**Kick-off: self-propelled orchard picking platform**

Apple and pear growers want pickers off ladders. We will build a self-propelled platform that works along the rows, takes empty bins aboard at the front and sets full ones down behind. Volume is 40 machines a year. Build cost should stay near €25,000.

**Bins (fixed):** 1,200 mm long, 1,000 mm wide, up to 780 mm high, 400 kg full. They travel lengthwise.

**Loads:** 600 kg on the deck (a full bin and two pickers), and 400 kg on the bin lifter at each end.

**Working floor:** no higher than 1.2 m when lowered, at least 2.2 m when raised, and at least 2.0 m across while picking.

**Travelling size:** at most 1.55 m wide and 2.8 m high. Empty mass at most 2.0 t.

**Driving**
- At least 7 km/h on farm tracks, at most 2.5 km/h with the deck raised.
- Climbs 15% with the deck down, carrying a full bin and two pickers, with a second full bin behind.
- Turning radius at the machine's middle at most 2.2 m.
- All four wheels keep carrying when one front wheel stands 100 mm higher than the other.
- The deck can be used raised on ground sloping up to 4 degrees.

**Duty:** eight hours at an average of 5 kW, with no supply or refuelling in the row. Rain, mud and hosing down are normal. Pruning crews need 350 L/min of air at 8 bar on the deck.

**Safety**
- An emergency stop on the deck and one on the ground must both still work with any one relay contact welded.
- Somebody on the ground must be able to lower the deck without power.

Layout, materials, processes and suppliers are open. Show me the loads behind the main choices, and tell me plainly where the design is weak.

**Design reasoning**

## What the bin and the row decide

A 1,000 mm bin must pass through a machine under 1,550 wide. I run it straight through on two roller tracks, between hoops 1,150 apart inside. The gate stops narrow this to 1,134, leaving 67 each side. The console stands 124 over the front hoop on two short posts. Rollers stand at 1,185, so a 780 bin reaches 1,965 and passes 125 under the hoop, and 142 under the balcony rails when these are shut.

The heaviest travelling case is 1,700 kg of machine (estimated) plus 1,000 kg of bins and pickers. On 15%, with 8% rolling resistance assumed, it needs about 3.9 + 2.1 = 6.0 kN at the tyres.

## Main choices

| Question | Chosen | Alternative, and why it loses |
|---|---|---|
| Energy | 19.5 kW diesel | Battery: 8 h × 5 kW = 40 kWh, about €10,000 at an assumed €250/kWh, or 40% of the cost aim |
| Floor width | Two balconies sliding 500 each | A fixed 2.0 m deck breaks the 1.55 m limit |
| Deck lift | Single scissor | Rear mast: 1,100 kg about 1 m away puts 10.8 kN·m into its posts |
| Front lifter | Linkage, one cylinder | Mast: needs two cylinders, chains and guide rollers |
| Rear lifter | Chain mast | Linkage: swings a full bin about 0.6 m further out, adding 2.4 kN·m of tipping moment |
| Steering | Both axles | Front only: 1,600/tan 30° + 450 = 3.2 m at the rear axle, so 3.3 m at the machine's middle |
| Drive | One motor, two axles with locking differentials | Four wheel motors: a slipping wheel takes the oil unless flow is divided |

## Raising the floor

The arms measure 2,000 between end pivots and swing from 5.8 to 56.5 degrees. This lifts the floor from 1,035 to 2,500. Sleeves across the roller channels end the lift before the cylinders run out of stroke.

The start is the worst position, because each millimetre of cylinder stroke then lifts the deck 5 mm. The load and about 500 kg of moving structure therefore ask 54 kN of the two cylinders. That thrust meets the inner frame's two arms 110 off their axis and bends each by about 3 kN·m. In 100 × 50 × 5 tube (32.7 cm³) this is about 92 MPa, and the pull along the arm adds 18.

Each balcony hangs on two 50 × 30 × 5 channels. Two pickers at its edge stand 0.59 m beyond the outer guide rollers. With the balcony's weight, each channel sees about 0.7 kN·m, or 100 MPa, if they share evenly. With both pickers at one corner, the nearer channel sees up to 1.7 kN·m, or 240 MPa, below the 355 MPa yield. That leaves out the outer guide roller, which then presses about 6 kN on the channel's 5 mm flange. This local bending must be worked out before release, and may ask for a thicker channel.

The balcony rails stand 1,100 above their floor, and their front ends slide under the console. With the console straight on the hoop they would stand only 976 high, 124 short of the usual height and 18 over a bin. The toe boards start 1 above the floor and are cut out over the stanchions' feet; started at 96, they would let a foot or a tool slip under. The bars across the deck's front are 550 long and leave 90 between their tips, where 450 would leave 290. Over them the hoop's top stands 1,105 above the floor.

## What each axis needs and gets

Moving masses are estimates.

| Axis | Needs | Gets |
|---|---|---|
| Deck, at its rests | 1,100 kg: 10.8 kN | Two 63 mm bores at 110 bar: 68.6 kN × 0.20 = 13.7 kN |
| Front lifter, links level | 460 kg × 9.81 × 0.614 m = 2.8 kN·m | 31.4 kN × 0.14 m = 4.4 kN·m at 160 bar |
| Front lifter, top | 2.8 × cos 44° = 2.0 kN·m | 31.4 kN × 0.09 m = 2.8 kN·m |
| Rear lifter | 475 kg: 4.7 kN | Two 40 mm bores at 60 bar, halved by the chains: 7.5 kN |
| Balcony | Under 1 kN on rollers | At 24 bar, 3.0 kN outward and 1.8 kN inward |
| Steering, per axle | Depends on soil, to be tested | 12.3 kN × 0.105 to 0.14 m = 1.3 to 1.7 kN·m |
| Travel, slow range | 6.0 kN | 1,600 N·m at all wheels together in the fast range × 36/9 / 0.28 m = 22.9 kN, beyond tyre grip |

The gearbox gives 9:1 and 36:1, and the axles 5:1. The ranges reach 7.9 and 2.0 km/h.

## Uneven ground under a raised deck

The front axle rocks 6.4 degrees each way on two trunnions. Over the 1,135 track this is 126 mm between the wheels. A raised deck needs a stiff base, so two 50 mm cylinders lock the axle whenever the deck leaves its rests. At the 210 bar relief one holds 41 kN × 0.19 m = 7.8 kN·m.

A tilt switch opens at 5 degrees. The deck rises only with less than 100 kg on the rear forks, and the rear lifter works only with the deck down.

## Making forty a year

Press tools and castings of our own would not pay at 40 machines. The exception is the bin roller: 110 per machine makes 4,400 a year from one mould. White and black rollers share it.

| Pieces | Material | Process and what it asks |
|---|---|---|
| Chassis, scissor, mast, main deck members | S355 | Sawn tube and laser-cut plate, welded and painted; sleeves where bolts cross hollow sections |
| Pivot pins | 42CrMo4 | Turned, zinc-plated |
| Scissor and mast rollers | 42CrMo4 | Turned, tread and bores in one chucking |
| Deck tracks | S355, 4 mm | Laser-cut and folded |
| Forks | S235, 4 mm | Folded in two halves: a deep, narrow channel leaves a normal punch no room |
| Tanks, covers, console | S235, 2 mm | Laser-cut and folded |
| Bin rollers | Acetal | Injection moulded, drafted, parted at the web |
| Tail pipe | Stainless 304 | One tube, bent twice |

Each bin roller turns on a steel spacer. Its bolt clamps the walls onto the spacer, never onto the plastic.

The M16 sleeves are S235 with 236 mm² of section. I limit bolt preload to 40 kN, which gives 170 MPa. The usual 70 kN for an 8.8 bolt would give 296 MPa, past their yield.

## Bought parts, oil and current

Axles, wheels, engine, pumps, gearbox, compressor and cylinders are bought. A closed loop drives the wheels. A tandem gear pump feeds the functions and the steering. The drain bosses stand 14 into the tanks and would hold back that depth of liquid; a 6 mm hole across each lets out all but the last 3.

Two stop channels each drop one relay in the valve supply and one in the drive supply, so a single welded contact defeats neither stop. Pull cables at the ground station open the deck cylinders' holding valves.

Hoses and harness climb along the scissor arms, round the end pivots and along the crossing's axis.

## Assembly and service

1. Weld and paint the chassis; fit axles, lock cylinders, gearbox and cardan shafts.
2. Hang the front lifter, then lower in the valve bank and power pack.
3. Run in the scissor, then the complete deck.
4. Bolt on the mast; fit covers and wheels; lay lines, fill and bleed.

Two pins through the roller channels prop the raised deck for work beneath it.

## Check against the brief

| Target | Verdict |
|---|---|
| Bins pass | Met: 67 each side; 125 under the hoop, 142 under the rails of shut balconies |
| Deck 600 kg, lifters 400 kg | Cylinder forces suffice; frames to be load-tested |
| Floor at most 1.2 m, at least 2.2 m | Met: 1,035 (balconies 1,041) and 2,500 |
| 2.0 m across | Met: 2,250 |
| 1.55 m wide, 2.8 m high | Met with the long bar across the deck's rear shut: 1,380, or 1,405 with the short bars swung open; 2,577 over the aerial, about 2.5 m over the front forks folded at the top. Swung open, the long bar reaches 2,805 high, 5 too much, and makes the machine 1,500 wide |
| 2.0 t | To be weighed; estimate 1,700 kg |
| 7 and 2.5 km/h | Met by ratio: 7.9 and 2.0 |
| 15% climb | Force met; grip to be tested; stability open when braking backward with a full bin behind (see weak spots) |
| 2.2 m radius | Wheel angles give 1.3 to 1.8 m; slow range only, since the rear axle steers only there; tyres scrub, to be tested |
| 100 mm wheel difference | Met with the deck down: 126. Missed with it raised, when the axle is locked: the lock cylinders must then let it follow the ground under control, with valves and raised stability still to be worked out |
| Raised on 4 degrees | Switch allows it; stability to be tested |
| Eight hours | To be tested: about 14 L needed at an assumed 0.35 L/kWh; tank 19 L, of which about 15 L lies above the outlet. Light load can burn more: beyond 0.37 L/kWh the outlet must sit lower or the tank grow |
| Air | Compressor rated 400 L/min and 10 bar; to be tested |
| Stops, lowering without power | Provided; fault test to follow |
| Rain and washing | To be tested |
| €25,000, 40 a year | Not costed: supplier quotes and shop hours have yet to be added up; diesel, bought axles, the simple front lifter and cut-and-weld frames serve it |

Weak spots:
- Fully loaded behind, the machine tips backward at an estimated 14 degrees. The interlocks are essential, but none limits the slope with the deck down. With a full bin behind, a tilt cut-out must slow travel gently to a stop, and free it once the bin is set down: backing down a 15% slope, braking at only 0.1 g already reaches the tipping point. Tilt and braking tests must set it between the 8.5 degrees of that slope and the 14. It doesn't cover an emergency stop on the slope itself, which applies the brake at once: front ballast or a gentler brake has to be worked out.
- The deck's ends have only single bars under the hoops. The balconies' ends have only the top rail, with 1,066 open under it. These, the balcony rails and the toe boards need a guardrail assessment before sale.
- The raised console puts the middle of the steering wheel about 1.37 m above the floor, and its own top at 1.45 m, about a short picker's eye height. Short pickers must try whether they reach the wheel well and see the way ahead.
- The ground releases a full bin from the rear forks only where it is nearly level with the tyres. Elsewhere the catches are lifted by hand. That puts an arm in the path of 400 kg, so they need a release worked from beside the mast. Its line to each catch, which must still let the forks fold, has to be worked out.
- A picker must steer; nothing follows the row.

The model that follows still lacks the axle control, tilt cut-out and catch release. All three hold up its release, as do braking on the slope, the bending of the balcony channels' flanges and the guardrail assessment, because people ride on the deck or stand behind it.

design.py (build123d, millimetres) builds the pieces and their assembly, and ends with product, the parts list, where each made piece names the folder of its shop programs. Its other words: bodies: what moves as one, the first standing still; joins: how the copies of a body hold; joints: a tree, each at 0 in the pose drawn; stops: copies that meet at the end of a range; loops: pins that close a linkage; couples: gears, screws, belts and cables; rolls: how it runs on the floor; cables: drawn only; order: each copy with the way it comes from, and how far; show: about six seconds of the product at work; along: threaded on before the wire is fixed; carries: the load of its use; yearly: how many are made in a year; spec: the ratings, loads, sizes and flows of such a product; drives: what moves each axis; tools: tool points with their payload. Part 1 of 7:

FILE: design.py
"""Self-propelled orchard platform: four steered and driven wheels, a scissor deck with two balconies, and a bin lifter at each end.

x runs across the machine, y toward its rear, z up; the origin is on the ground under the front axle.
"""
import math
from collections import defaultdict, namedtuple
from functools import cache

from build123d import *


X, Y, Z = Vector(1, 0, 0), Vector(0, 1, 0), Vector(0, 0, 1)
SIDES = (-1, 1)
SIDE_NAME = {-1: "left", 1: "right"}
Tube = namedtuple("Tube", "w h wall")  # box, channel or angle section
Pipe = namedtuple("Pipe", "d wall")
Ram = namedtuple("Ram", "bore rod tube stroke closed pin wide")
Fork = namedtuple("Fork", "length heel first pitch rollers")
Tank = namedtuple("Tank", "side length ports")


def sin(degrees):
    return math.sin(math.radians(degrees))


def cos(degrees):
    return math.cos(math.radians(degrees))


def tan(degrees):
    return math.tan(math.radians(degrees))


def between_sides(a, b, opposite):
    """The angle between two sides of a triangle."""
    return math.degrees(math.acos((a * a + b * b - opposite * opposite) / (2 * a * b)))


# ---------------------------------------------------------------- sizes

# Fasteners: pitch, clearance hole, across flats, head height, nut height, lock nut height
Thread = namedtuple("Thread", "pitch clear flats head nut lock")
M = {
    5: Thread(0.8, 5.5, 8, 3.5, 4.7, 6.2),
    6: Thread(1, 6.6, 10, 4, 5.2, 7),
    8: Thread(1.25, 9, 13, 5.3, 6.8, 9.2),
    10: Thread(1.5, 11, 16, 6.4, 8.4, 11.4),
    12: Thread(1.75, 13.5, 18, 7.5, 10.8, 14.4),
    14: Thread(2, 15.5, 21, 8.8, 12.8, 17),
    16: Thread(2, 17.5, 24, 10, 14.8, 19.6),
    20: Thread(2.5, 22, 30, 12.5, 18, 24),
}
PIN_HEAD, PIN_PLAY, PIN_END_PLAY = 8, 0.05, 0.3
LUG_PLAY = 0.25  # of a pin in its lug, or a sleeve in its hole
WELD_PLAY = 0.2  # of a boss in the hole that it is welded into
PLUG_GRIP = 0.4  # a rubber plug is so much over its tube's bore, all round
CAP_T, VENT_D = 3, 4
SLEEVE = {10: Pipe(16, 2.5), 12: Pipe(20, 3), 16: Pipe(25, 3.5)}  # round a bolt through a hollow section
SLEEVE_HOLE = {d: size.d + LUG_PLAY for d, size in SLEEVE.items()}
RivetNut = namedtuple("RivetNut", "hole head high neck deep grams")
RIVET_NUT = {5: RivetNut(7, 10, 1, 9, 14.5, 2.2), 6: RivetNut(9, 13, 1.5, 10, 16.5, 4.7), 8: RivetNut(11, 16, 1.5, 11, 19, 7.3)}  # the thread in a tube's wall
LATCH_D, LATCH_HOLE, LATCH_TIP, FORK_LATCH_HOLE = 12, 12.5, 11, 16.5
Latch = namedtuple("Latch", "d grip kilonewtons grams steel")
LATCHES = {"Fork latch": Latch(16, 60, 257, 180, "hardened stainless steel 17-4PH"), "Deck prop": Latch(LATCH_D, 80, 62, 111, "stainless steel 304"),
           "Catch pin": Latch(10, 90, 43, 92, "stainless steel 304")}  # ball-lock pins
DiscSpring = namedtuple("DiscSpring", "d t free fitted grams")
DISC_SPRINGS = {"Disc spring": DiscSpring(20, 1.1, 1.55, 1.25, 2), "Rail spring": DiscSpring(28, 1.5, 2.2, 1.7, 6)}  # as fitted they press with 1,350 and 2,600 N

# Wheels and axles
WIDTH, TYRE_D, TYRE_W, TYRE_LUGS = 1380, 560, 245, 15
RIM_D, WHEEL_PCD, WHEEL_PILOT, WHEEL_DISC_T = 304, 140, 94, 6  # 12 inch rim, five holes
WHEEL_X, AXLE_Z, WHEELBASE = (WIDTH - TYRE_W) / 2, TYRE_D / 2, 1600
KINGPIN_X, HUB_FACE = 450, 129
HUB_BEARINGS, HUB_SEAL = (52, 82), 103  # from the kingpin
ARM_IN, ARM_Y, ARM_LOW, ARM_TOP = 45, 140, -95, -71  # steering arms, from the kingpin's middle
STEER_RAM = Ram(40, 25, 50, 130, 406, 20, 25)  # the ends of its stroke stop the inner wheel at 30 degrees
STEER_BASE = (55, -122)
JAW_LOW, JAW_T = ARM_TOP + STEER_RAM.wide + 2, 14  # over each eye of the steering cylinder
STEER_SIDES = Vector(KINGPIN_X + STEER_BASE[0], STEER_BASE[1]), Vector(ARM_IN, -ARM_Y)
STEER_RANGE = [STEER_SIDES[0].get_angle(STEER_SIDES[1]) - between_sides(*(side.length for side in STEER_SIDES), STEER_RAM.closed + out) for out in (STEER_RAM.stroke, 0)]
AXLE_PAD_Z, AXLE_PAD_BOLTS = 60, (44, 132)
NOSE_D, TAIL_D, HANGER_Y, HANGER_T = 50, 105, 160, 25  # rocking trunnions
HANGER_BOLTS_X, HANGER_BOLT_Z = (-170, -125, 125, 170), 415
PINION_FACE, CARDAN_FLANGE, CARDAN_PCD, CARDAN_BOLTS, CARDAN_FLANGE_T = 202, 100, 84, 6, 10  # cardan flange ISO 7646, size 100
LOCK_RAM = Ram(50, 30, 60, 70, 245, 20, 25)  # 171 bar with the whole weight of the rear axle on one side of the front one
LOCK_X, LOCK_LOW_Z, LOCK_TOP_Z = 190, 365, 645
TIE_ROD = Pipe(30, 6)
ROD_END_SHOULDER, JAM_NUT_T, TIE_ROD_THREAD = 34, 10, 40
TIE_ROD_L = 2 * (KINGPIN_X - ARM_IN - ROD_END_SHOULDER - JAM_NUT_T)
AXLE_RATIO, FAST_RATIO = 5, 9  # the slow range is 36:1

# Chassis
RAIL_X = 282  # main beams and all posts
BEAM, BEAM_Z = Tube(50, 120, 4), 460
POST, REAR_POST, HEAD_BAR, TIE = Tube(50, 60, 4), Tube(50, 100, 5), Tube(80, 50, 8), Tube(60, 60, 4)
REST_POST = POST._replace(wall=5)  # it carries a lock cylinder
BEAM_LOW, BEAM_TOP = BEAM_Z - BEAM.h / 2, BEAM_Z + BEAM.h / 2
BEAM_IN, BEAM_OUT = RAIL_X - BEAM.w / 2, RAIL_X + BEAM.w / 2
NOSE_Y, BULKHEAD_T, BULKHEAD_LOW = -150, 10, 370
TOWER_Y = NOSE_Y + POST.h / 2
HEAD_BAR_Y, HEAD_BAR_LOW, HEAD_BAR_FACE = -130, 922, 974
HEAD_BAR_MITRE = 50  # its ends are cut back behind the face, 25 clear of the deck beams that come down past them
HEAD_BAR_L = HEAD_BAR_FACE - HEAD_BAR.w * tan(HEAD_BAR_MITRE)
RAIL_POSTS_Y = (440, 900)
REAR_POST_LOW, REAR_POST_TOP, PROP_STOWED_Z = 200, 760, 260
WEB_H, WEB_T = 200, 8  # between tower post and rest post
ROCK_STOP_T, SEAT_T = 25, 20  # the stops keep a steered tyre off the main beam
BULKHEAD_WEB_X, BULKHEAD_WEB_Z, LEVER_NOTCH = 70, (395, 500), (124, 28)
ROCK = round(math.degrees(math.asin((BEAM_LOW - ROCK_STOP_T - AXLE_Z) / math.hypot(BEAM_OUT, BEAM_LOW - ROCK_STOP_T - AXLE_Z)) - math.asin(AXLE_PAD_Z / math.hypot(BEAM_OUT, BEAM_LOW - ROCK_STOP_T - AXLE_Z))), 1)
PAD_T, MOUNT_H, MOUNT_STUD, MOUNT_THREAD = 10, 30, 28, 9
LUG_T, LUG_GAP, LUG_REACH = 12, 26, 45  # clevis of every cylinder with 20 mm pins but the steering ones

# Power pack
CRANK_Z, ENGINE_Y, ENGINE_L = 500, 405, 505
ENGINE_FEET_Y, ENGINE_FOOT_T, RADIATOR_Y, RECEIVER_Y = (520, 790), 12, 300, 1850
PADS_Y = (RADIATOR_Y, *ENGINE_FEET_Y, RECEIVER_Y)
PUMP_L, PUMP_BOLTS, GEAR_PUMP_BOLTS = 200, 146, 106.4  # SAE B and SAE A two-bolt faces
BELT_Y, CRANK_PULLEY_R, COMPRESSOR_PULLEY_R = 388, 47, 57
COMPRESSOR_X, COMPRESSOR_Y, COMPRESSOR_Z, COMPRESSOR_FOOT_Z, COMPRESSOR_BOLTS = 150, 285, 440, 340, (90, 110)
GEARBOX_Y, GEARBOX_FACE, GEARBOX_BOLTS, GEARBOX_PLATE_T, MOTOR_X = 1060, 100, (150, 80), 12, -125
ACCESSORY_Y, ACCESSORY_T, ACCESSORY_BOLTS = 418, 8, [(x, z) for x in (115, 205) for z in (378, 410)]  # the engine's flange for the compressor
EXHAUST, EXHAUST_AT, EXHAUST_BOLTS, EXHAUST_FLANGE_T = Pipe(38, 1.5), (152, 835, 725), 66, 8
TAIL_PIPE, TAIL_PIPE_BEND, TAIL_PIPE_FALL, PIPE_STAY_Y, PIPE_STAY = (325, 310, 410), 60, 16, 1105, (30, 8)  # back, out and down
VALVE_Y, VALVE_Z, VALVE_PLATE_T, VALVE_BLOCK, VALVE_BOLTS, UNIONS_Z, UNION_L = 1420, 420, 10, (350, 80, 80), (326, 50), (59, 21), 20
VALVES_X = dict(zip(("front lifter", "left balcony", "right balcony", "deck lift", "rear lifter", "rear steering"), range(-125, 126, 50)))  # one size 6 valve each
PRESSURE_X, DUMP_X, FILTER_AT = 110, 30, (-165, -95)
LOOP_X, LOOP_HOSE, LOOP_BEND = -195, 26, 200  # two DN 16 hoses for 350 bar, 65 l/min at 5.4 m/s, with 100 of straight at each fitting
LOOP_HOSES = [[Vector(LOOP_X, y, z) for y, z in way] for way in (((1080, 512), (875, 462), (803, 268)), ((1072, 548), (846, 493), (767, 280)))]  # pump, corner, motor
MANIFOLD_Z, MANIFOLD_BOLTS, MANIFOLD_T, MANIFOLD_PORTS_X, TEST_POINT_AT = 400, 160, 60, 45, (216, 400)
TRAY_Y, TRAY_L, TRAY_Z, TRAY_OUT, TRAY_T, BRACKET_T = 759, 702, 280, 496, 3, 6
TANK_IN, TANK_W, TANK_H, TANK_T, TANK_Y = 316, 171, 307, 2, 425
TANKS = {"Oil": Tank(-1, 670, (480, 660, 930)), "Fuel": Tank(1, 380, (590, 715))}  # cooler, return, charge pump; feed, leak-off
TANK_LUGS_Y, TANK_PORT_Z, SUCTION_Y, SENDER_Y, DRAIN_WAY_D = (600, 700), 340, 1020, 560, 45
PORTS, PORT_L, PORT_PROUD = {"Tank port": (32, 22, 1.5), "Suction port": (48, 36, 2), "Drain port": (32, 22, 1.5)}, 16, 8  # weld bosses: outside, thread, pitch
FILLER, FILLER_L, FILLER_X, FILLER_LEAN, FILLER_NOTCH, FOOT_T = Pipe(60, 3), 50, 440, 30, 160, 8  # leaning out through the side cover
BATTERY, BATTERY_X, BATTERY_Y = (175, 278, 190), (BEAM_OUT + TRAY_OUT) / 2, 956  # case L3
LUG_Z, TANK_LUG_T, CLAMP_T = BEAM_TOP + RIVET_NUT[8].high, 4, 5
BOX_BOLTS, POST_BOX_Z, TILT_Y, TILT_BOLTS = 170, 1840, 1300, 70
POWER_BOX, POWER_BOX_Y, POWER_BOX_BOLTS, GLAND_PITCH, GLAND_ROWS_Z, GLAND_L = (100, 280, 80), 1365, 304, 26, (22, 56), 14
HOSE_WAY, HOSE_WAY_X, HOSE_WAY_Z = (34, 72), 231, 462
ISOLATOR_Z, STATION_BOLTS = 450, 56
STATIONS_Y, STATIONS_Z, STATION_PLATE = 2190, (920, 840), (95, 170, 8)  # ground stop and control, on the left mast post: behind the deck and the tyre, and outside the scissor
COVER_X, COVER_LOW, COVER_H, COVER_T, COVER_FLANGE = 500, 312, 368, 2, 70
COVER_BOLT_X, COVER_BOLTS_Z, COVER_HOLES_Z, COVER_HOLE = 442, (335, 470), (380, 605), 9

# Scissor
SCISSOR, SCISSOR_HALF, SCISSOR_END = Tube(50, 100, 5), 1000, 42
PIVOT_Y, PIVOT_LOW, PIVOT_TOP = 2005, 700, 902
BOSS_D, BOSS_L, BOSS_GAP, SCISSOR_PIN, BUSH_SEAT = 60, 56, 2.5, 35, 39
INNER_X, OUTER_X, DECK_BOSS_X = (RAIL_X + k * (BOSS_L + BOSS_GAP) for k in (1, 2, 3))
CHANNEL, CHANNEL_L, PROP_Y = Tube(80, 50, 8), 980, 848
ROLLER_D, ROLLER_L, JOURNAL_L = 61, 48, 35  # 3 under the channel's inside, which is rolled to 2 either way, and 5 from its web
ROLLER_SHIFT = (CHANNEL.w - 2 * CHANNEL.wall - ROLLER_D) / 2 - 0.2  # off the channel's middle, toward the flange that it runs on
THRUST_TUBE, INNER_THRUST_U, OUTER_THRUST_U = Tube(80, 80, 6), 870, 165
INNER_TIES_U, OUTER_TIE_U = (-790, -95), 880
LIFT_RAM, LIFT_RAM_X, LIFT_LUG_T = Ram(63, 40, 75, 430, 672, 30, 40), 180, 15
LIFT_BASE, LIFT_HEAD = (880, -110), (265, 70)  # along and above the inner and the outer arm
DECK_Z, DECK_HIGHEST = 1035, 2500
FOLDED = math.degrees(math.asin((PIVOT_TOP - PIVOT_LOW) / 2 / SCISSOR_HALF))
RAISED = math.degrees(math.asin((PIVOT_TOP - PIVOT_LOW + DECK_HIGHEST - DECK_Z) / 2 / SCISSOR_HALF))
CROSS_Y, CROSS_Z = PIVOT_Y - SCISSOR_HALF * cos(FOLDED), (PIVOT_LOW + PIVOT_TOP) / 2
ROLLER_Y = 2 * CROSS_Y - PIVOT_Y
ROLLER_STOP_Y = PIVOT_Y - 2 * SCISSOR_HALF * cos(RAISED) + (ROLLER_D + SLEEVE[12].d) / 2  # a sleeve across each channel ends the lift, 4.5 before the cylinders' stroke does

# Deck
DECK_W, FRONT_Y, REAR_Y = 1250, -60, 2090  # over the hoops; their middles
DECK_Y = (FRONT_Y + REAR_Y) / 2
FLOOR_W, FLOOR_L, FLOOR_T = 1140, 2060, 3
SLOT, SLOT_PITCH = (130, 7), (30, 168)  # drain slots of the tread
JOIST, JOISTS_Y = Tube(40, 60, 3), (5, 740, DECK_Y, 1290, 2025)
JOIST_TOP = DECK_Z - FLOOR_T
JOIST_LOW, JOIST_Z = JOIST_TOP - JOIST.h, JOIST_TOP - JOIST.h / 2
DECK_BEAM, DECK_BEAM_X = Tube(40, 120, 3), DECK_BOSS_X - 5
HOOP, HOOP_TOP, HOOP_CORNER = Tube(50, 50, 3), 2140, 55
HOOP_X, HOOP_LOW, HOOP_Z = (DECK_W - HOOP.w) / 2, JOIST_TOP - HOOP.h, HOOP_TOP - HOOP.h / 2
DECK_L = REAR_Y - FRONT_Y + HOOP.h
GATE, GATE_Z, GATE_L, GATE_TAIL, GATE_GAP, GATE_STOP_T, PLUG_T = Tube(40, 20, 2), 1628, 550, 30, 2.5, 8, 5
GATE_OPEN = math.degrees(math.atan2(GATE_TAIL + PLUG_T, GATE.w / 2) + math.asin(HOOP.w / 2 / math.hypot(GATE_TAIL + PLUG_T, GATE.w / 2)))  # the tail meets the stop
MIDDLE_RAIL_L = 2 * HOOP_X - 18
CABLE_TIES_X, CABLE_TIE_W, RAIL_TIE_X = (335, 480), 7.6, 225
GATE_POSE = {("front", -1): 4, ("front", 1): 0, ("rear", -1): 58, ("rear", 1): 55}
LAMP_X, LAMP_Z, LAMP_D, LAMP_FOOT_Z, LAMP_REACH = 520, 1001, 62, 955, 36

# Roller tracks and forks
TRACK_X, TRACK_W, TRACK_H, TRACK_T, TRACK_TOP, TRACK_NOSE = 280, 90, 70, 4, 1175, 90
WHEEL_D, WHEEL_W, WHEEL_OFFSET, WHEEL_SINK = 50, 52, 12, 15  # bin rollers: staggered, axles under the edge
ROLLER_SPACER = Pipe(12, 1.5)  # the bolt draws both walls onto it, and the roller turns on it
FIRST_ROLLER, AXLE_HOLE, AXLE_BOLT_L, TRACK_PITCH, TRACK_ROLLERS = 15, 8.4, 100, 125, 19
FOOT, FOOT_BOLTS, FOOT_HOLE_Z, TRACK_END_H = Tube(80, 50, 3), 44, 1065, 28
BIN_STOP_AT, BIN_STOP_T, BIN_STOP_LEAN, BIN_STOP_HUB, BIN_STOP_OPEN = Vector(-200, 2010, 1120), 15, 42, 20, 155  # its pivot, on the face that meets the bin
BIN_STOP_SEAT, BIN_STOP_PLAY, STOP_LUG_T = 15, 1, 8  # it lies in a notch of both walls of the left track, so far over its pivot
FORKS = {"Front": Fork(1645, 110, FIRST_ROLLER, 80, 19), "Rear": Fork(1300, 100, 45, 62, 18)}  # each latches a bin 1,200 long
FORK_TIP, FRONT_FORK_X = 48, 265
CATCH_W, CATCH_T, CATCH_TAIL, CATCH_NOSE, CATCH_REST, CATCH_SLEEVE = 48, 8, 65, 70, 46, Pipe(14, 2.5)  # the tail stands 30 over the rollers
FORK_CATCH = (66, 40)  # from the tip, and over the underside
TRACK_CATCH = (FIRST_ROLLER + 7 * TRACK_PITCH, 50)  # 1,255 from its tail to the bin stop, which stands ahead of the middle rail
CATCH_WHEEL, CATCH_WHEEL_AT, CATCH_FOOT_T, CATCH_BEYOND = (40, 28), (180, -59), 6, 12  # a rear catch's foot, and how far it can turn the catch past flat
CATCH_PIN_AT, CATCH_PIN_STOWED, CATCH_PIN_HOLE = (50, -15), (-89, -18), 10.5  # from a rear catch's pivot: under its foot the pin holds it open

# Balconies
BALCONY_TRAVEL, BALCONY_OUT = 500, {-1: 440, 1: 380}
BALCONY_W, BALCONY_L, BALCONY_T, BALCONY_LIP, BALCONY_Z = 590, 2084, 4, 30, DECK_Z + 2
GLIDE_W, GLIDE_L = 30, 2040  # under the inner edge
EDGE = Tube(50, 60, 4)
SLIDE, SLIDE_L, SLIDE_Z, SLIDE_GAP = Tube(50, 30, 5), 1135, 1000, 3
SLIDE_BAR_T, SLIDE_BAR_Y, GUIDES_X = 15, 635, (535, -15)  # from the deck's middle
BALCONY_RAM, BALCONY_RAM_Y = Ram(40, 25, 50, BALCONY_TRAVEL, 675, 20, 25), 135
RAIL, RAIL_Z, RAIL_X_SHUT, RAIL_L, RAIL_RETURN, RAIL_BEND = Pipe(34, 2), 2124, 662, 1950, 450, 70  # its top is 1,100 over the balcony's floor
STANCHION, STANCHION_X, STANCHION_PITCH = Tube(30, 30, 3), 585, 865
STANCHION_FOOT = (58, 80, 10)
STANCHION_Z = BALCONY_Z + BALCONY_T + STANCHION_FOOT[2]
LEAN = math.degrees(math.atan((RAIL_X_SHUT - STANCHION_X) / (RAIL_Z - STANCHION_Z)))
COPE_DEPTH, DRAIN_D = 8, 5
KNEE_RAIL, KNEE_RAIL_S, TOE_S, TOE_H = Tube(20, 20, 2), 610, -10, 190  # the toe board starts 1 over the floor

# Console
CONSOLE_Z = HOOP_TOP + 124  # the balconies' rails slide under it
CONSOLE_W, CONSOLE_TOP_W, CONSOLE_Y, CONSOLE_D, CONSOLE_H, CONSOLE_T = 1080, 910, -110, 310, 225, 2
CONSOLE_KNEE, CONSOLE_FACE, CONSOLE_RIDGE, PANEL_LEAN = 65, 121, 170, 20
CONSOLE_BOLTS_X, CONSOLE_BOLTS_Y, CONSOLE_ANGLE = 400, (0, 90), Tube(40, 40, 4)
VISOR, VISOR_SCREWS, VISOR_S, AERIAL_S = (880, 115), 8, 184, 32
LID_SCREWS_X, LID_SCREW_S = (-390, -130, 130, 390), 212
LID_LIP, LID_SKIRT, LID_PLAY, SKIRT_SCREWS = 18, 36, 0.2, ((25, 115), (175, 202))  # the lid laps over all four walls
SEAL, SEAL_FITTED, CONSOLE_DRAINS = (15, 6), 4, [(s * 520, 20) for s in SIDES]
WHEEL_S, STEERING_PCD, RADIO, RADIO_AT = 125, 82, (182, 53), (310, 135)  # DIN radio slot
STEERING_PLATE, COLUMN_HOLE = (300, 105, 5), 44
RADIO_SCREWS = [(RADIO_AT[0] + s * 101, RADIO_AT[1]) for s in SIDES]
VALVE_SWITCHES = [(x, 55) for x in range(415, 189, -45)]  # front lifter, balconies, rear steering, rear lifter, deck
SET_SWITCHES = [(x, 55) for x in range(-190, -326, -45)]  # lamps, compressor, differential locks, range
SWITCHES = VALVE_SWITCHES + SET_SWITCHES
KEY_AT, STOP_AT, LEVER_AT, THROTTLE_AT, GAUGES = (-370, 55), (-425, 60), (-365, 135), (-428, 135), [(-200, 135), (-280, 135)]
SIGNALS = [(x, 45) for x in range(-130, 131, 65)]  # tilt, rear wheels straight, glow plugs, oil, charge
BOARD, BOARD_AT, BOARD_Z = (280, 120, 2), (200, 80), 8
BOARD_HOLES = [(x * (BOARD[0] / 2 - 5), y * (BOARD[1] / 2 - 5)) for x in (-1, 0, 1) for y in SIDES]
TERMINALS_X = {"valves": -105, "drive": -68, "raise": -22, "down": 22, "range": 54, "travel": 86, "service": 113}
TERMINAL_Y, STOP_TERMINALS, SUPPLY_STUDS = 53, ((-133, -14.1), (-133, 14.9)), ((131, -38), (131, -18))

# Front lifter
HEAD_POST, HEAD_POST_LOW, HEAD_POST_TOP, HEAD_BOLTS_Z = Tube(80, 50, 4), 510, 855, (570, 826)
HEAD_BEAM, HEAD_BEAM_Z, HEAD_BEAM_L = Tube(40, 70, 4), 710, 654
HEAD_STUB, HEAD_STUB_IN = Tube(80, 50, 4), 65
HEAD_FACE = NOSE_Y - HEAD_POST.h - HEAD_BEAM.w
EYE_D, EYE_L, EYE_Y, EYE_Z, FRAME_LUG_T = 40, 48, NOSE_Y - HEAD_POST.h / 2, 878, 8
STAY_X, STAY_Z, STAY_THREAD = 205, 778, 30
CHEEK, CHEEK_X, CHEEK_LOW, CHEEK_H, CHEEK_BOLT_X, CHEEK_BOLTS_Z = Tube(110, 60, 10), 123, 575, 180, 88, (606, 720)
LINK_L, LINK_GAP, LADDER_T, LOWER_LINK_T, FORK_LUG_T = 620, 2, 15, 20, 20
LINK_PIN, LINK_SEAT = 25, 28
LADDER_PIVOT, LINK_PIVOT = (-315, 726), (-290, 611)
LOWER_LINK_L, LINK_OFFSET = 614, (35, -117)  # shorter than the ladder: the rollers are level at the top, and dip 5 degrees into a bin on the ground
LINK_POSE, LINK_LOWEST, LINK_HIGHEST = -37, -66, 44  # of the ladder
PIVOT_BOSS_D, PIVOT_BOSS_L = 40, 25
LADDER_X, LOWER_LINK_X = CHEEK_X + LINK_GAP, CHEEK_X - CHEEK.wall - LINK_GAP - LOWER_LINK_T
FORK_LUG_X = LADDER_X + LADDER_T + 1
OUTER_COUPLER_X = FORK_LUG_X + FORK_LUG_T + 1
RUNG, RUNGS_S, STEP, STEPS_S = Tube(25, 25, 2), (200, 470), Tube(40, 40, 3), (165, 410)
SHAFT_D, LEVER_R, LEVER_ANGLE = 50, 150, 53
FRONT_RAM, TRUNNION, TRUNNION_TAIL, TRUNNION_X = Ram(50, 30, 60, 250, 430, 25, 30), (0, 780), 235, 37
TRUNNION_D, TRUNNION_SEAT, TRUNNION_L, TRUNNION_SLOT = 25, 32, LUG_T + 2, 210  # the slot's direction
SPACER, SPACER_AT = Pipe(25, 5), (-110, 825)
FORK_BEAM, FORK_BEAM_AT, FORK_OVERHANG = Tube(60, 60, 8), (-70, -108), 280  # from the ladder's end pin; the top wall takes 1.2 kN m from each stop block
STOP_BAR, STOP_BAR_AT, STOP_SCREW_X, STOP_SCREW_L, FORK_TAIL = (30, 35), (-35, -57), FORK_LUG_X + FORK_LUG_T / 2, 80, (66, 2)
STOP_BAR_L, STOP_BLOCK, STOP_BLOCK_Y = 2 * (OUTER_COUPLER_X + CHEEK.wall + 5), (40, 50, 45), -100
LATCH_AT, LATCH_STOWED_X = (50, 13), 192  # in the fork lug when folded, else in the fork beam
FRONT_FOLD = math.degrees(math.acos((STOP_BAR_AT[0] + STOP_BAR[0] / 2) / math.hypot(*FORK_TAIL)) + math.atan2(FORK_TAIL[1], FORK_TAIL[0]))

# Rear lifter
MAST_X, MAST_TIE, MAST_LOW, MAST_TOP = 580, Tube(140, 70, 4), 160, 2060  # the posts open outward, so nothing of the lifter narrows the bins' way
MAST_FRONT = PIVOT_Y + REAR_POST.h / 2 + CHANNEL.h + MAST_TIE.w  # 130 behind the hoop that rises past it
MAST_MIDDLE, MAST_Y, MAST_BACK = MAST_X + CHANNEL.h / 2, MAST_FRONT + CHANNEL.w / 2, MAST_FRONT + CHANNEL.w
MAST_TIES_Z, MAST_BOLTS_Z, MAST_FOOT_L, TOW_REACH = (240, 520), (320, 590), 420, 40
HEEL_Y, HEEL_Z, HEEL_LOWEST, HEEL_HIGHEST, HEEL_PIN = 2400, 845, 76, 1097, (60, 25)  # at the top the first roller lies 4 under the deck's
HEEL_LATCH, FORK_DROOP = (-18, -38), 1.4  # from the heel pin; lowered, the forks' tips lie under a bin's floor
BOLT_TRAVEL, BOLT_SCREWS, BOLT_FLANGE_T = 15, 42, 5  # spring bolts of the forks
CARRIAGE_BEAM, CARRIAGE_T, CARRIAGE_ROLLERS_Z, SPIGOT_D, CARRIAGE_PLAY = Tube(100, 40, 5), 12, (150, 450), 40, 5  # the play on each side is for mast and carriage as welded
CARRIAGE_X = MAST_X + CHANNEL.wall + CARRIAGE_PLAY + ROLLER_L + 4
CARRIAGE_ROLLERS = [(MAST_Y - HEEL_Y + s * ROLLER_SHIFT, z) for s, z in zip(SIDES, CARRIAGE_ROLLERS_Z)]  # from the heel pin
GUIDE_SCREWS_Z, GUIDE_SCREW_L, GUIDE_PAD, GUIDE_PLAY, GUIDE_NUT_T = (210, 390), 80, (13, 8), 0.5, 8  # they take that play up, set to the posts' narrowest place
MAST_STOPS_Z = (HEEL_LOWEST + CARRIAGE_ROLLERS_Z[0] - (ROLLER_D + SLEEVE[12].d) / 2, HEEL_HIGHEST + CARRIAGE_ROLLERS_Z[1] + (ROLLER_D + SLEEVE[12].d) / 2)  # sleeves across the channels
MAST_RAM, MAST_RAM_REACH, MAST_RAM_Z, RAM_SEAT, RAM_THREAD = Ram(40, 25, 50, 520, 735, 20, 25), 65, 560, (50, 40, 90), 24
MAST_RAM_Y = MAST_BACK + MAST_RAM_REACH
CHAIN_BLOCK = (30, 25, 30)
SHEAVE_R, CHAIN_D, HOLDER_Z, HOLDER_T = 47, 12, 1080, 20

S235, S355, C45, STAINLESS = "mild steel S235", "structural steel S355", "steel C45", "stainless steel 304"
RED, YELLOW, ZINC, BLACK = "#d5281c paint", "#dc9c1e paint", "zinc steel", "black paint"


# ---------------------------------------------------------------- features

PIECES = {}


def made(name, material=S355, finish=RED, **more):
    """Lists the function's piece as one that the shop makes."""
    PIECES[name] = {"folder": name.lower().replace(" ", "_"), "material": material, "finish": finish, **more}
    return cache


def bought(name, what, grams, material="steel", finish=BLACK, **more):
    """Lists the function's piece as bought."""
    PIECES[name] = {"bought": what, "grams": grams, "material": material, "finish": finish, **more}
    return cache


def thread(d, start, way, length, male=False, pitch=None):
    return {"male": male, "d": d, "pitch": pitch or M[d].pitch, "from": tuple(Vector(start)), "to": tuple(Vector(start) + way * length)}


def at(origin, z=Z, x=None):
    return Location(Plane(origin=origin, x_dir=x, z_dir=z))


def grid(across, along):
    return [(i * across / 2, j * along / 2) for i in SIDES for j in SIDES]


def swing(point, degrees):
    return point[0] * cos(degrees) - point[1] * sin(degrees), point[0] * sin(degrees) + point[1] * cos(degrees)


def ring(pcd, count, start=0):
    return [(pcd / 2 * cos(start + k * 360 / count), pcd / 2 * sin(start + k * 360 / count)) for k in range(count)]


def outline(*corners):
    """A sketch through corners (x, y), or (x, y, radius) where they are rounded."""
    with BuildSketch(mode=Mode.PRIVATE) as sketch:
        Polygon(*[corner[:2] for corner in corners], align=None)
        for x, y, radius in (corner for corner in corners if len(corner) == 3):
            fillet(sketch.vertices().sort_by_distance((x, y, 0))[0], radius)
    return sketch.sketch


def wrap(*discs):
    """A sketch like a band drawn anticlockwise round discs (x, y, radius); radius 0 is a sharp corner."""
    def normal(a, b):
        return math.degrees(math.atan2(b[1] - a[1], b[0] - a[0]) - math.acos((a[2] - b[2]) / math.dist(a[:2], b[:2])))

    def rim(disc, angle):
        return disc[0] + disc[2] * cos(angle), disc[1] + disc[2] * sin(angle)

    with BuildSketch(mode=Mode.PRIVATE) as sketch:
        with BuildLine():
            for k, disc in enumerate(discs):
                before, after = discs[k - 1], discs[(k + 1) % len(discs)]
                arrive, leave = normal(before, disc), normal(disc, after)
                if disc[2]:
                    ThreePointArc(rim(disc, arrive), rim(disc, arrive + (leave - arrive) % 360 / 2), rim(disc, leave))
                Line(rim(disc, leave), rim(after, leave))
        make_face()
    return sketch.sketch


def plate(sketch, thickness, on=Plane.XY, mode=Mode.ADD):
    extrude(on * sketch, thickness, dir=on.z_dir, mode=mode)


def block(x, y, z, radius=0, mode=Mode.ADD):
    """A block between two values of x, y and z, its upright edges rounded."""
    plate(outline(*[(a, b, radius)[: 2 + bool(radius)] for a, b in ((x[0], y[0]), (x[1], y[0]), (x[1], y[1]), (x[0], y[1]))]), z[1] - z[0], Plane.XY.offset(z[0]), mode)


def rod(d, start, way, length, mode=Mode.ADD):
    with Locations(at(start, way)):
        Cylinder(d / 2, length, align=(Align.CENTER, Align.CENTER, Align.MIN), mode=mode)


def bore(d, start, way, length):
    rod(d, start, way, length, Mode.SUBTRACT)


def holes(d, spots, way=Z):
    """Through holes along an axis; spots are their other two coordinates, in the order x, y, z."""
    place = {0: lambda a, b: (0, a, b), 1: lambda a, b: (a, 0, b), 2: lambda a, b: (a, b, 0)}[tuple(way).index(1)]
    with Locations(*[at(place(*spot), way) for spot in spots]):
        Hole(d / 2)


def tapped(d, start, way, depth, pitch=None):
    """A blind tapped hole, with the rest of its core hole and the drill's point."""
    pitch = pitch or M[d].pitch
    core, deep = (d - pitch) / 2, depth + 3 * pitch
    spin([(0, 0), (d / 2, 0), (d / 2, depth), (core, depth), (core, deep), (0, deep + core / tan(59))], way, start, Mode.SUBTRACT)


def spin(profile, way=Z, start=(0, 0, 0), mode=Mode.ADD):
    """Revolves a profile of (radius, distance along the axis)."""
    revolve(at(start, way) * (Plane.XZ * outline(*profile)), Axis(start, way), mode=mode)


def hexagon(flats, low, high):
    """A bolt head or nut blank."""
    plate(outline(*ring(flats / cos(30), 6)), high - low, Plane.XY.offset(low))


def tube(size, length, start=0, end=0):
    """Box section along z from 0, its ends mitred by so many degrees."""
    with BuildSketch(Plane.XY.offset(-size.w)) as section:
        RectangleRounded(size.w, size.h, 1.5 * size.wall)
        RectangleRounded(size.w - 2 * size.wall, size.h - 2 * size.wall, 0.5 * size.wall, mode=Mode.SUBTRACT)
    extrude(section.sketch, length + 2 * size.w)
    split(bisect_by=Plane((0, 0, 0), z_dir=(-sin(start), 0, cos(start))), keep=Keep.TOP)
    split(bisect_by=Plane((0, 0, length), z_dir=(-sin(end), 0, cos(end))), keep=Keep.BOTTOM)


def pipe(size, length):
    spin([(size.d / 2 - size.wall, 0), (size.d / 2, 0), (size.d / 2, length), (size.d / 2 - size.wall, length)])


def channel(size, length):
    """Channel along z, its back on y = 0."""
    w, h, t = size.w / 2, size.h, size.wall
    plate(outline((-w, 0), (w, 0), (w, h), (w - t, h), (w - t, t), (t - w, t), (t - w, h), (-w, h)), length)


def angle(size, length):
    """Angle along z, its heel on the axis."""
    plate(outline((0, 0), (size.w, 0), (size.w, size.wall), (size.wall, size.wall), (size.wall, size.h), (0, size.h)), length)


def cap(size):
    """A vented plate that closes a box section, set in for its weld."""
    block((1 - size.w / 2, size.w / 2 - 1), (1 - size.h / 2, size.h / 2 - 1), (0, CAP_T), 1.5 * size.wall)
    holes(VENT_D, [(0, 0)])


def fold(stations, thickness, radius, on=Plane.XY):
    """Sheet folded along a path in the plane, lying on its left. A station is (u, v, from, to): a point, and the sheet's reach along the plane's normal there."""
    points = [Vector(u, v) for u, v, _, _ in stations]
    ways = [(b - a).normalized() for a, b in zip(points, points[1:])]
    turns = [0, *(round(math.degrees(math.atan2(a.cross(b).Z, a.dot(b))), 6) for a, b in zip(ways, ways[1:])), 0]
    backs = [(radius + thickness * (turn > 0)) * tan(abs(turn) / 2) for turn in turns]
    for k, way in enumerate(ways):
        left, (low, high), (next_low, next_high) = Z.cross(way), stations[k][2:], stations[k + 1][2:]
        a, b = points[k] + way * backs[k], points[k + 1] - way * backs[k + 1]
        leg = Face(Wire.make_polygon([a + Z * low, b + Z * next_low, b + Z * next_high, a + Z * high]))
        extrude(on * leg, thickness, dir=on.from_local_coords(left) - on.origin)
        if turn := turns[k + 1]:
            edge = Face(Wire.make_polygon([b + Z * next_low, b + Z * next_high, b + left * thickness + Z * next_high, b + left * thickness + Z * next_low]))
            centre = b + left * (radius + thickness if turn > 0 else -radius)
            revolve(on * edge, Axis(on.from_local_coords(centre), on.z_dir * math.copysign(1, turn)), abs(turn))


# ---------------------------------------------------------------- standard parts

@cache
def make_bolt(d, length):
    with BuildPart() as bolt:
        hexagon(M[d].flats, 0, M[d].head)
        spin([(0, 0), (d / 2, 0), (d / 2, 0.6 - length), (d / 2 - 0.6, -length), (0, -length)])
    return bolt.part


@cache
def make_lock_nut(d):
    with BuildPart() as nut:
        hexagon(M[d].flats, 0, M[d].nut)
        spin([(0, M[d].nut), (0.47 * M[d].flats, M[d].nut), (0.4 * M[d].flats, M[d].lock), (0, M[d].lock)])
        holes(d, [(0, 0)])
    return nut.part


def washer(inside, outside, thickness):
    with BuildPart() as disc:
        pipe(Pipe(outside, (outside - inside) / 2), thickness)
    return disc.part


def round_head_screw(d, length, head, high, socket, tip=0.6):
    with BuildPart() as screw:
        spin([(0, high), (0.28 * head, high), (head / 2, 0.3 * high), (head / 2, 0), (d / 2, 0), (d / 2, tip - length), (d / 2 - min(tip, 0.4 * d), -length), (0, -length)])
        plate(outline(*ring(socket / cos(30), 6)), high, Plane.XY.offset(0.4 * high), Mode.SUBTRACT)
    return screw.part


PIECES.update({
    "Washer M16": {"bought": "ISO7089 M16"},
    "Jam nut": {"bought": "ISO4035 M20x1.5"},
    "Guide nut": {"bought": "ISO4035 M16"},
    "Clinch nut": {"bought": "CLINCH M6"},
    "Standoff": {"bought": "STANDOFF M3x8"},
    "Board screw": {"bought": "ISO7045 M3x6"},
    "Track screw": {"bought": "ISO7380 M8x12"},
    "Sheet screw": {"bought": "TAPPING 4.2x9.5"},
})


@cache
def make_washer_m16():
    return washer(17, 30, 3)


@bought("Friction washer", "plastic washer M10, 10.5 x 40 x 2.5, wide, nylon", 3, "PA6", "white plastic")
def make_friction_washer():
    return washer(10.5, 40, GATE_GAP)


@cache
def make_disc_spring(name):
    d, t, _, fitted, _ = DISC_SPRINGS[name]
    with BuildPart() as spring:  # squeezed
        spin([(d / 2, 0), (d / 2, t), (5.1, fitted), (5.1, fitted - t)])
    return spring.part


for spring_name, spring_size in DISC_SPRINGS.items():
    bought(spring_name, f"Belleville washer {spring_size.d} x 10.2 x {spring_size.t}, {spring_size.free} high when free, zinc flake", spring_size.grams, "spring steel 51CrV4", "zinc flake")


@bought("Axle bolt", "hexagon bolt with plain shank ISO 4014 M8 x 100, 8.8, zinc steel", 43, finish=ZINC, threads=[thread(8, (0, 0, 22 - AXLE_BOLT_L), -Z, 22, True)])
def make_axle_bolt():
    return make_bolt(8, AXLE_BOLT_L)


@cache
def make_rivet_nut(d):
    size = RIVET_NUT[d]
    body = (size.hole - 0.1) / 2
    with BuildPart() as nut:  # before its neck is folded behind the wall
        spin([(size.head / 2, size.high), (size.head / 2, 0), (body, 0), (body, -size.deep), (d / 2, -size.deep), (d / 2, -size.neck), (d / 2 + 0.5, -size.neck), (d / 2 + 0.5, size.high)])
    return nut.part


for nut_d, nut_size in RIVET_NUT.items():
    bought(f"Rivet nut M{nut_d}", f"blind rivet nut M{nut_d}, flat head, sheet 3-5.5, steel", nut_size.grams, finish=ZINC, threads=[thread(nut_d, (0, 0, -nut_size.neck), -Z, nut_size.deep - nut_size.neck)])


@cache
def make_latch(name):
    r, end = (LATCHES[name].d - PIN_PLAY) / 2, -LATCHES[name].grip - LATCH_TIP
    with BuildPart() as latch:  # with its button pressed and its balls in
        spin([(0, end), (r - 2, end), (r, end + 2), (r, 0), (r + 2.5, 0), (r + 2.5, 3), (5, 3), (5, 22), (0, 22)])
        block((-25, 25), (-9.5, 9.5), (3, 21), 9)
    return latch.part


for latch_name, latch_size in LATCHES.items():
    bought(latch_name, f"self-locking quick-release pin {latch_size.d} x {latch_size.grip} with T handle, stainless, {latch_size.kilonewtons} kN double shear", latch_size.grams, latch_size.steel, "stainless steel")


@cache
def make_thin_nut(d, thickness):
    with BuildPart() as nut:
        hexagon(M[d].flats, 0, thickness)
        holes(d, [(0, 0)])
    return nut.part


@cache
def make_clinch_nut():
    with BuildPart() as nut:
        spin([(3, -0.9), (4.35, -0.9), (4.35, 0), (5.5, 0), (5.5, 4), (3, 4)])
    return nut.part


@cache
def make_standoff():
    return washer(3, 4.2, BOARD_Z)


@cache
def make_board_screw():
    return round_head_screw(3, 6, 5.6, 2.4, 1.8, 0.36)


@cache
def make_track_screw():
    return round_head_screw(8, 12, 14, 4.4, 5)


@cache
def make_sheet_screw():
    return round_head_screw(4.2, 9.5, 8, 3.5, 2.5, 3.4)


@bought("Pin washer", "large or penny washer ISO7093 M20, 60 x 4, zinc steel", 77, finish=ZINC)
def make_pin_washer():
    return washer(22, 60, 4)


@bought("Roller washer", "large or penny washer ISO7093 M16, 50 x 3, zinc steel", 41, finish=ZINC)
def make_roller_washer():
    return washer(17, 50, 3)


@bought("Trunnion washer", "large or penny washer ISO7093 M12, 37 x 3, zinc steel", 22, finish=ZINC)
def make_trunnion_washer():
    return washer(13, 37, 3)


def flanged_bush(inside, outside, length, flange):
    """The flange stands on z = 0 and is as thick as the wall."""
    wall = (outside - inside) / 2
    with BuildPart() as bush:
        spin([(inside / 2, wall), (flange / 2, wall), (flange / 2, 0), (outside / 2, 0), (outside / 2, wall - length), (inside / 2, wall - length)])
    return bush.part


COMPOSITE = {"material": "mild steel strip with sintered bronze and PTFE lining", "finish": "tin-plated steel"}


@bought("Scissor flanged bush", "flanged composite bush 35 x 39 x 26, flange 47", 55, **COMPOSITE)
def make_scissor_flanged_bush():
    return flanged_bush(SCISSOR_PIN, BUSH_SEAT, 26, 47)


@bought("Scissor bush", "wrapped composite bush 35 x 39 x 30", 54, **COMPOSITE)
def make_scissor_bush():
    return washer(SCISSOR_PIN, BUSH_SEAT, 30)


@bought("Link bush", "flanged composite bush 25 x 28 x 16.5, flange 35", 20, **COMPOSITE)
def make_link_bush():
    return flanged_bush(LINK_PIN, LINK_SEAT, 16.5, 35)


@bought("Shaft bush", "flanged composite bush 25 x 28 x 11.5, flange 35", 15, **COMPOSITE)
def make_shaft_bush():
    return flanged_bush(LINK_PIN, LINK_SEAT, 11.5, 35)


@bought("Sheave bush", "wrapped composite bush 20 x 23 x 20", 15, **COMPOSITE)
def make_sheave_bush():
    return washer(20, 23, 20)


@bought("Trunnion bush", "bronze bush 25 x 32 x 14", 38, "bronze", "bronze")
def make_trunnion_bush():
    return washer(TRUNNION_D, TRUNNION_SEAT, TRUNNION_L)


@bought("Nose bush", "wrapped composite bush 50 x 55 x 25, maintenance-free", 80, **COMPOSITE)
def make_nose_bush():
    return washer(NOSE_D, NOSE_D + 5, HANGER_T)


@bought("Tail bush", "wrapped composite bush 105 x 110 x 25, maintenance-free", 165, **COMPOSITE)
def make_tail_bush():
    return washer(TAIL_D, TAIL_D + 5, HANGER_T)


@bought("Rubber mount", "rubber buffer mount 50 x 30 M10, stud 28 mm and tapped hole", 160, "rubber NR on steel plates", "black rubber",
        threads=[thread(10, (0, 0, 0), -Z, MOUNT_STUD, True), thread(10, (0, 0, MOUNT_H), -Z, MOUNT_THREAD)])
def make_rubber_mount():
    with BuildPart() as mount:
        spin([(0, -MOUNT_STUD), (5, -MOUNT_STUD), (5, 0), (25, 0), (25, 3), (23, MOUNT_H / 2), (25, MOUNT_H - 3), (25, MOUNT_H), (5, MOUNT_H), (5, MOUNT_H - MOUNT_THREAD), (0, MOUNT_H - MOUNT_THREAD)])
    return mount.part


@bought("Gate plug", "tube end plug or cap, plug for tube 40 x 20 x 1-2", 5, "polyethylene", "red plastic")
def make_gate_plug():
    with BuildPart() as plug:
        block((-GATE.w / 2, GATE.w / 2), (-GATE.h / 2, GATE.h / 2), (0, PLUG_T), 3)
        block((GATE.wall - GATE.w / 2, GATE.w / 2 - GATE.wall), (GATE.wall - GATE.h / 2, GATE.h / 2 - GATE.wall), (-13, 0), 1)
        block((5 - GATE.w / 2, GATE.w / 2 - 5), (5 - GATE.h / 2, GATE.h / 2 - 5), (-13, 0), mode=Mode.SUBTRACT)
    return plug.part


@bought("Rail plug", "rubber end plug, for round tube 34 x 2", 10, "rubber EPDM", "red rubber")
def make_rail_plug():
    with BuildPart() as plug:
        spin([(0, 5), (RAIL.d / 2, 5, 2), (RAIL.d / 2, 0), (RAIL.d / 2 - RAIL.wall + PLUG_GRIP, 0), (RAIL.d / 2 - RAIL.wall + PLUG_GRIP, -13, 1), (RAIL.d / 2 - 5, -13), (RAIL.d / 2 - 5, 0), (0, 0)])
    return plug.part


# ---------------------------------------------------------------- pins

Pin = namedtuple("Pin", "d grip thread tail")
PINS = {
    "Clevis pin": Pin(20, 2 * LUG_T + LUG_GAP, 16, 23),
    "Steering pin": Pin(STEER_RAM.pin, JAW_LOW + JAW_T - ARM_LOW, 16, 23),
    "Tie pin": Pin(STEER_RAM.pin, JAW_LOW + JAW_T - ARM_LOW + 1 + STEER_RAM.wide, 16, 23),
    "Scissor pin": Pin(SCISSOR_PIN, 2 * BOSS_L + BOSS_GAP, 20, 32),
    "Lift pin": Pin(LIFT_RAM.pin, 2 * LIFT_LUG_T + LIFT_RAM.wide + 1, 20, 32),
    "Lever pin": Pin(FRONT_RAM.pin, 2 * LUG_T + FRONT_RAM.wide + 1, 20, 28),
    "Ladder pin": Pin(LINK_PIN, PIVOT_BOSS_L + CHEEK.wall + LINK_GAP + LADDER_T, 20, 28),
    "Link pin": Pin(LINK_PIN, PIVOT_BOSS_L + CHEEK.wall + LINK_GAP + LOWER_LINK_T, 20, 28),
    "Fork pin": Pin(LINK_PIN, OUTER_COUPLER_X - CHEEK_X + 2 * CHEEK.wall, 20, 28),
    "Heel pin": Pin(20, TRACK_W + 2 * LUG_T + 2, 16, 23),
}


def pin_profile(size):
    """Head above z = 0, shank, thread relief and thread."""
    head, shank, end = size.d / 2 + 6, (size.d - PIN_PLAY) / 2, -size.grip - PIN_END_PLAY
    major, relief = size.thread / 2, 2 * M[size.thread].pitch
    root, tip = major - 0.75 * M[size.thread].pitch, end - size.tail
    return [(0, tip), (root, tip), (major, tip + major - root), (major, end - relief), (root, end - relief), (root, end),
            (shank - 0.5, end), (shank, end + 0.5), (shank, 0), (head, 0), (head, PIN_HEAD - 1), (head - 1, PIN_HEAD), (0, PIN_HEAD)]


def pin_flats(size):
    return {20: 27, 25: 32, 30: 36, 35: 41}[size.d]


@cache
def make_pin(name):
    size = PINS[name]
    with BuildPart() as pin:
        spin(pin_profile(size))
        for s in SIDES:  # spanner flats
            block((-size.d, size.d), sorted((s * pin_flats(size) / 2, s * size.d)), (2, PIN_HEAD), mode=Mode.SUBTRACT)
    return pin.part

for pin_name, pin_size in PINS.items():
    made(pin_name, "alloy steel 42CrMo4", ZINC, threads=[thread(pin_size.thread, (0, 0, -pin_size.grip - PIN_END_PLAY), -Z, pin_size.tail, True)])


# ---------------------------------------------------------------- cylinders

def ram_name(size, use, bar=180):
    return f"hydraulic cylinder {size.bore}/{size.rod} x {size.stroke}, {use}, {bar} bar"


def ram_stations(size):
    """Along the axis from the base pin: the barrel's start, the bore's start and end, the barrel's end."""
    neck, base = 2 * size.pin, round(0.45 * size.bore)
    return neck, neck + base, neck + base + 0.8 * size.bore + size.stroke, size.closed - size.pin - 20


def ram_ports(size, first=None):
    _, floor, gland, _ = ram_stations(size)
    return first or floor + 14, gland - 8


def ram_eye(size, x, reach):
    rod(2 * size.pin, (x, -size.wide / 2, 0), Y, size.wide)
    block(sorted((x, x + reach)), (-size.wide / 2, size.wide / 2), (-0.8 * size.pin, 0.8 * size.pin))
    holes(size.pin + 0.2, [(x, 0)], Y)


def ram_tube(size, ports=Z, first=None, tail=None, front=None):
    """The barrel along x, with a holding valve on the base port and a boss on the other."""
    neck, floor, gland, end = ram_stations(size)
    neck, end, r = neck if tail is None else tail, front or end, size.tube / 2
    spin([(0, neck), (r - 2, neck), (r, neck + 2), (r, end - 12), (r - 1, end - 11), (r, end - 10), (r, end - 2), (r - 2, end), (0, end)], X)
    for d, x in zip((24, 21), ram_ports(size, first)):
        rod(d, (x, 0, 0), ports, r + 10)
    spin([(0, floor), (size.bore / 2, floor), (size.bore / 2, gland), (size.rod / 2 + 0.05, gland), (size.rod / 2 + 0.05, end), (0, end)], X, mode=Mode.SUBTRACT)


def ram_coil(size, ports=Z):
    """The solenoid that opens the holding valve, beside the base port."""
    rod(COIL_D, X * (ram_ports(size)[0] + 10) + ports * (size.tube + COIL_D - 4) / 2, X, COIL_L)


def ram_barrel(size, ports=Z, first=None, twin=False, coil=False):
    """twin: both hoses arrive at the holding valve, and a pipe leads on to the other port."""
    with BuildPart() as barrel:
        ram_eye(size, 0, 2 * size.pin + 2)
        ram_tube(size, ports, first)
        if coil:
            ram_coil(size, ports)
        if twin:
            near, far = ram_ports(size, first)
            rod(8, X * near + ports * (size.tube / 2 + 5), X, far - near)
    return barrel.part


def ram_piston(size, end):
    floor = ram_stations(size)[1]
    spin([(0, floor), (size.bore / 2 - 0.05, floor), (size.bore / 2 - 0.05, floor + 0.8 * size.bore), (size.rod / 2, floor + 0.8 * size.bore), (size.rod / 2, end), (0, end)], X)


def ram_rod(size):
    with BuildPart() as piston:
        ram_piston(size, size.closed - size.pin - 6)
        ram_eye(size, size.closed, -size.pin - 10)
    return piston.part


CHROMED = {"material": "steel, hard chromed", "finish": "chrome"}
EYES, SOLENOID = "eye ends with maintenance-free bushes", "12 V 18 W solenoid holding valve"
STEER_NAME, LOCK_NAME = ram_name(STEER_RAM, f"{EYES}, transfer pipe to the cap end, magnet in the piston, for steering"), ram_name(LOCK_RAM, f"{EYES}, with solenoid lock valve", 250)
LIFT_NAME, BALCONY_NAME = ram_name(LIFT_RAM, f"{EYES}, with {SOLENOID} and its pull-cable release"), ram_name(BALCONY_RAM, f"{EYES}, with pilot-operated holding valves")
FRONT_NAME, MAST_NAME = ram_name(FRONT_RAM, "trunnion collar, with pilot-operated holding valve"), ram_name(MAST_RAM, f"flat base, sheave fork, with {SOLENOID} and a load switch, closed from 2 to 12 bar")
STEER_PORT, CENTRE_SWITCH_AT, COIL_D, COIL_L = 150, 118, 32, 45
TRANSFER, TRANSFER_R, TRANSFER_DIP, LOAD_SWITCH = Pipe(10, 2), 32, 20, (24, 40)


@bought("Steering barrel", STEER_NAME, 2600, finish=RED)
def make_steering_barrel():
    """The axle's trunnion passes over the cap end. So that port looks outward, and a pipe joins it to a hose block further along."""
    (_, floor, gland, _), rod_port = ram_stations(STEER_RAM), ram_ports(STEER_RAM)[1]
    out, top, way = Vector(0, -sin(TRANSFER_DIP), -cos(TRANSFER_DIP)), STEER_RAM.tube / 2 + 10, TRANSFER.d - 2 * TRANSFER.wall
    run, cross = out * TRANSFER_R, Vector(STEER_PORT, top - 6, 0)
    with BuildPart() as barrel:
        add(ram_barrel(STEER_RAM, Y, STEER_PORT))
        rod(16, X * floor, out, TRANSFER_R + 7)  # cap-end port
        rod(TRANSFER.d, X * floor + run, X, STEER_PORT - floor)
        block((STEER_PORT - 13, STEER_PORT + 13), (run.Y - 8, top), (run.Z - 8, 0))  # hose block, shut off from the bore under it
        bore(STEER_RAM.bore, X * floor, X, gland - floor)
        bore(way + 1, X * floor, out, TRANSFER_R + way / 2 + 1)
        bore(way, X * floor + run, X, STEER_PORT - floor)
        bore(way + 1, cross + Z * run.Z + Y * 4, -Y, cross.Y - run.Y + 8)
        bore(way, cross, -Z, -run.Z)
        bore(way + 1, (STEER_PORT, top, 0), -Y, 10)
        bore(way + 1, (rod_port, top, 0), -Y, top)
    return barrel.part


@bought("Steering rod", STEER_NAME, 1750, **CHROMED)
def make_steering_rod():
    return ram_rod(STEER_RAM)


SWITCH_FOOT, SWITCH_BAND = (-25, 3), (9, 0.7)  # the foot's end and height


@bought("Centre switch", "magnetic cylinder switch 12 V, PNP 200 mA, IP67, with a foot for a band clip", 30, "PA6", "black plastic")
def make_centre_switch():
    r, (end, high) = STEER_RAM.tube / 2, SWITCH_FOOT
    with BuildPart() as switch:  # over the piston when the rear wheels stand straight
        block((-14, 14), (r, r + 12), (-6, 6), 2)
        plate(outline((r, -6), (r + high, -6, 1), (r + high, 6, 1), (r, 6)), -end, Plane.YZ.offset(end))
    return switch.part


@bought("Switch band", "worm-drive band clip DIN 3017, 40 to 60 x 9", 16, "stainless steel 304", "stainless steel", flexible=True)
def make_switch_band():
    r, (w, t), (end, high) = STEER_RAM.tube / 2, SWITCH_BAND, SWITCH_FOOT
    with BuildPart() as band:
        for grow, mode in ((t, Mode.ADD), (0, Mode.SUBTRACT)):
            plate(wrap((0, 0, r + grow), *[(r + high - 1, z, 1 + grow) for z in (-5, 5)]), w, Plane.YZ.offset(end + 1), mode)
        block((end + 1, end + 1 + w), (r + high + t, r + high + 9), (-5, 5))  # the worm's housing, and its head
        rod(7, (end + 1 + w / 2, r + high + 5, -5), -Z, 6)
    return band.part


@bought("Lock barrel", LOCK_NAME, 2450, finish=RED)
def make_lock_barrel():
    return ram_barrel(LOCK_RAM)


@bought("Lock rod", LOCK_NAME, 1650, **CHROMED)
def make_lock_rod():
    return ram_rod(LOCK_RAM)


@bought("Lift barrel", LIFT_NAME, 9200, finish=RED)
def make_lift_barrel():
    return ram_barrel(LIFT_RAM, coil=True)


@bought("Lift rod", LIFT_NAME, 7300, **CHROMED)
def make_lift_rod():
    return ram_rod(LIFT_RAM)


@bought("Balcony barrel", BALCONY_NAME, 4250, finish=RED)
def make_balcony_barrel():
    return ram_barrel(BALCONY_RAM, Y, twin=True)


@bought("Balcony rod", BALCONY_NAME, 2800, **CHROMED)
def make_balcony_rod():
    return ram_rod(BALCONY_RAM)


TRUNNION_END = TRUNNION_X - 1 + TRUNNION_L - 0.2


@bought("Front lifter barrel", FRONT_NAME, 5050, finish=RED, threads=[thread(12, (TRUNNION_TAIL, s * TRUNNION_END, 0), -s * Y, 20) for s in SIDES])
def make_front_lifter_barrel():
    with BuildPart() as barrel:
        block((TRUNNION_TAIL - 20, TRUNNION_TAIL + 20), (1 - TRUNNION_X, TRUNNION_X - 1), (-33, 33))  # trunnion collar
        rod(TRUNNION_D - PIN_PLAY, (TRUNNION_TAIL, -TRUNNION_END, 0), Y, 2 * TRUNNION_END)
        ram_tube(FRONT_RAM, tail=40)
        for s in SIDES:
            bore(12, (TRUNNION_TAIL, s * TRUNNION_END, 0), -s * Y, 20)
    return barrel.part


@bought("Front lifter rod", FRONT_NAME, 2700, **CHROMED)
def make_front_lifter_rod():
    return ram_rod(FRONT_RAM)


@bought("Mast barrel", MAST_NAME, 5000, finish=RED, threads=[thread(16, (0, 0, 0), X, RAM_THREAD)])
def make_mast_barrel():
    with BuildPart() as barrel:
        ram_tube(MAST_RAM, Y, tail=0, front=MAST_RAM.closed - 80)
        ram_coil(MAST_RAM, Y)
        rod(LOAD_SWITCH[0], (ram_ports(MAST_RAM)[0] - 10, (MAST_RAM.tube + LOAD_SWITCH[0]) / 2 - 2, 0), -X, LOAD_SWITCH[1])  # on the piston's side of the valve
        bore(16, (0, 0, 0), X, RAM_THREAD)
    return barrel.part


@bought("Mast rod", MAST_NAME, 3600, **CHROMED)
def make_mast_rod():
    with BuildPart() as piston:
        ram_piston(MAST_RAM, MAST_RAM.closed - 60)
        plate(wrap((MAST_RAM.closed, 0, 22), (MAST_RAM.closed - 72, 22, 0), (MAST_RAM.closed - 72, -22, 0)), 2 * LUG_T + LUG_GAP, Plane.XY.offset(-LUG_T - LUG_GAP / 2))
        block((MAST_RAM.closed - 56, MAST_RAM.closed + 30), (-30, 30), (-LUG_GAP / 2, LUG_GAP / 2), mode=Mode.SUBTRACT)
        holes(MAST_RAM.pin + 0.2, [(MAST_RAM.closed, 0)])
    return piston.part


# ---------------------------------------------------------------- axles and wheels: +y of an axle points to the middle of the machine

AXLE = "steering drive axle 900 between kingpins, with 5:1 bevel reducer, locking differential and hubs"
BEARING_STEEL = {"material": "bearing steel 100Cr6", "finish": "ground steel"}
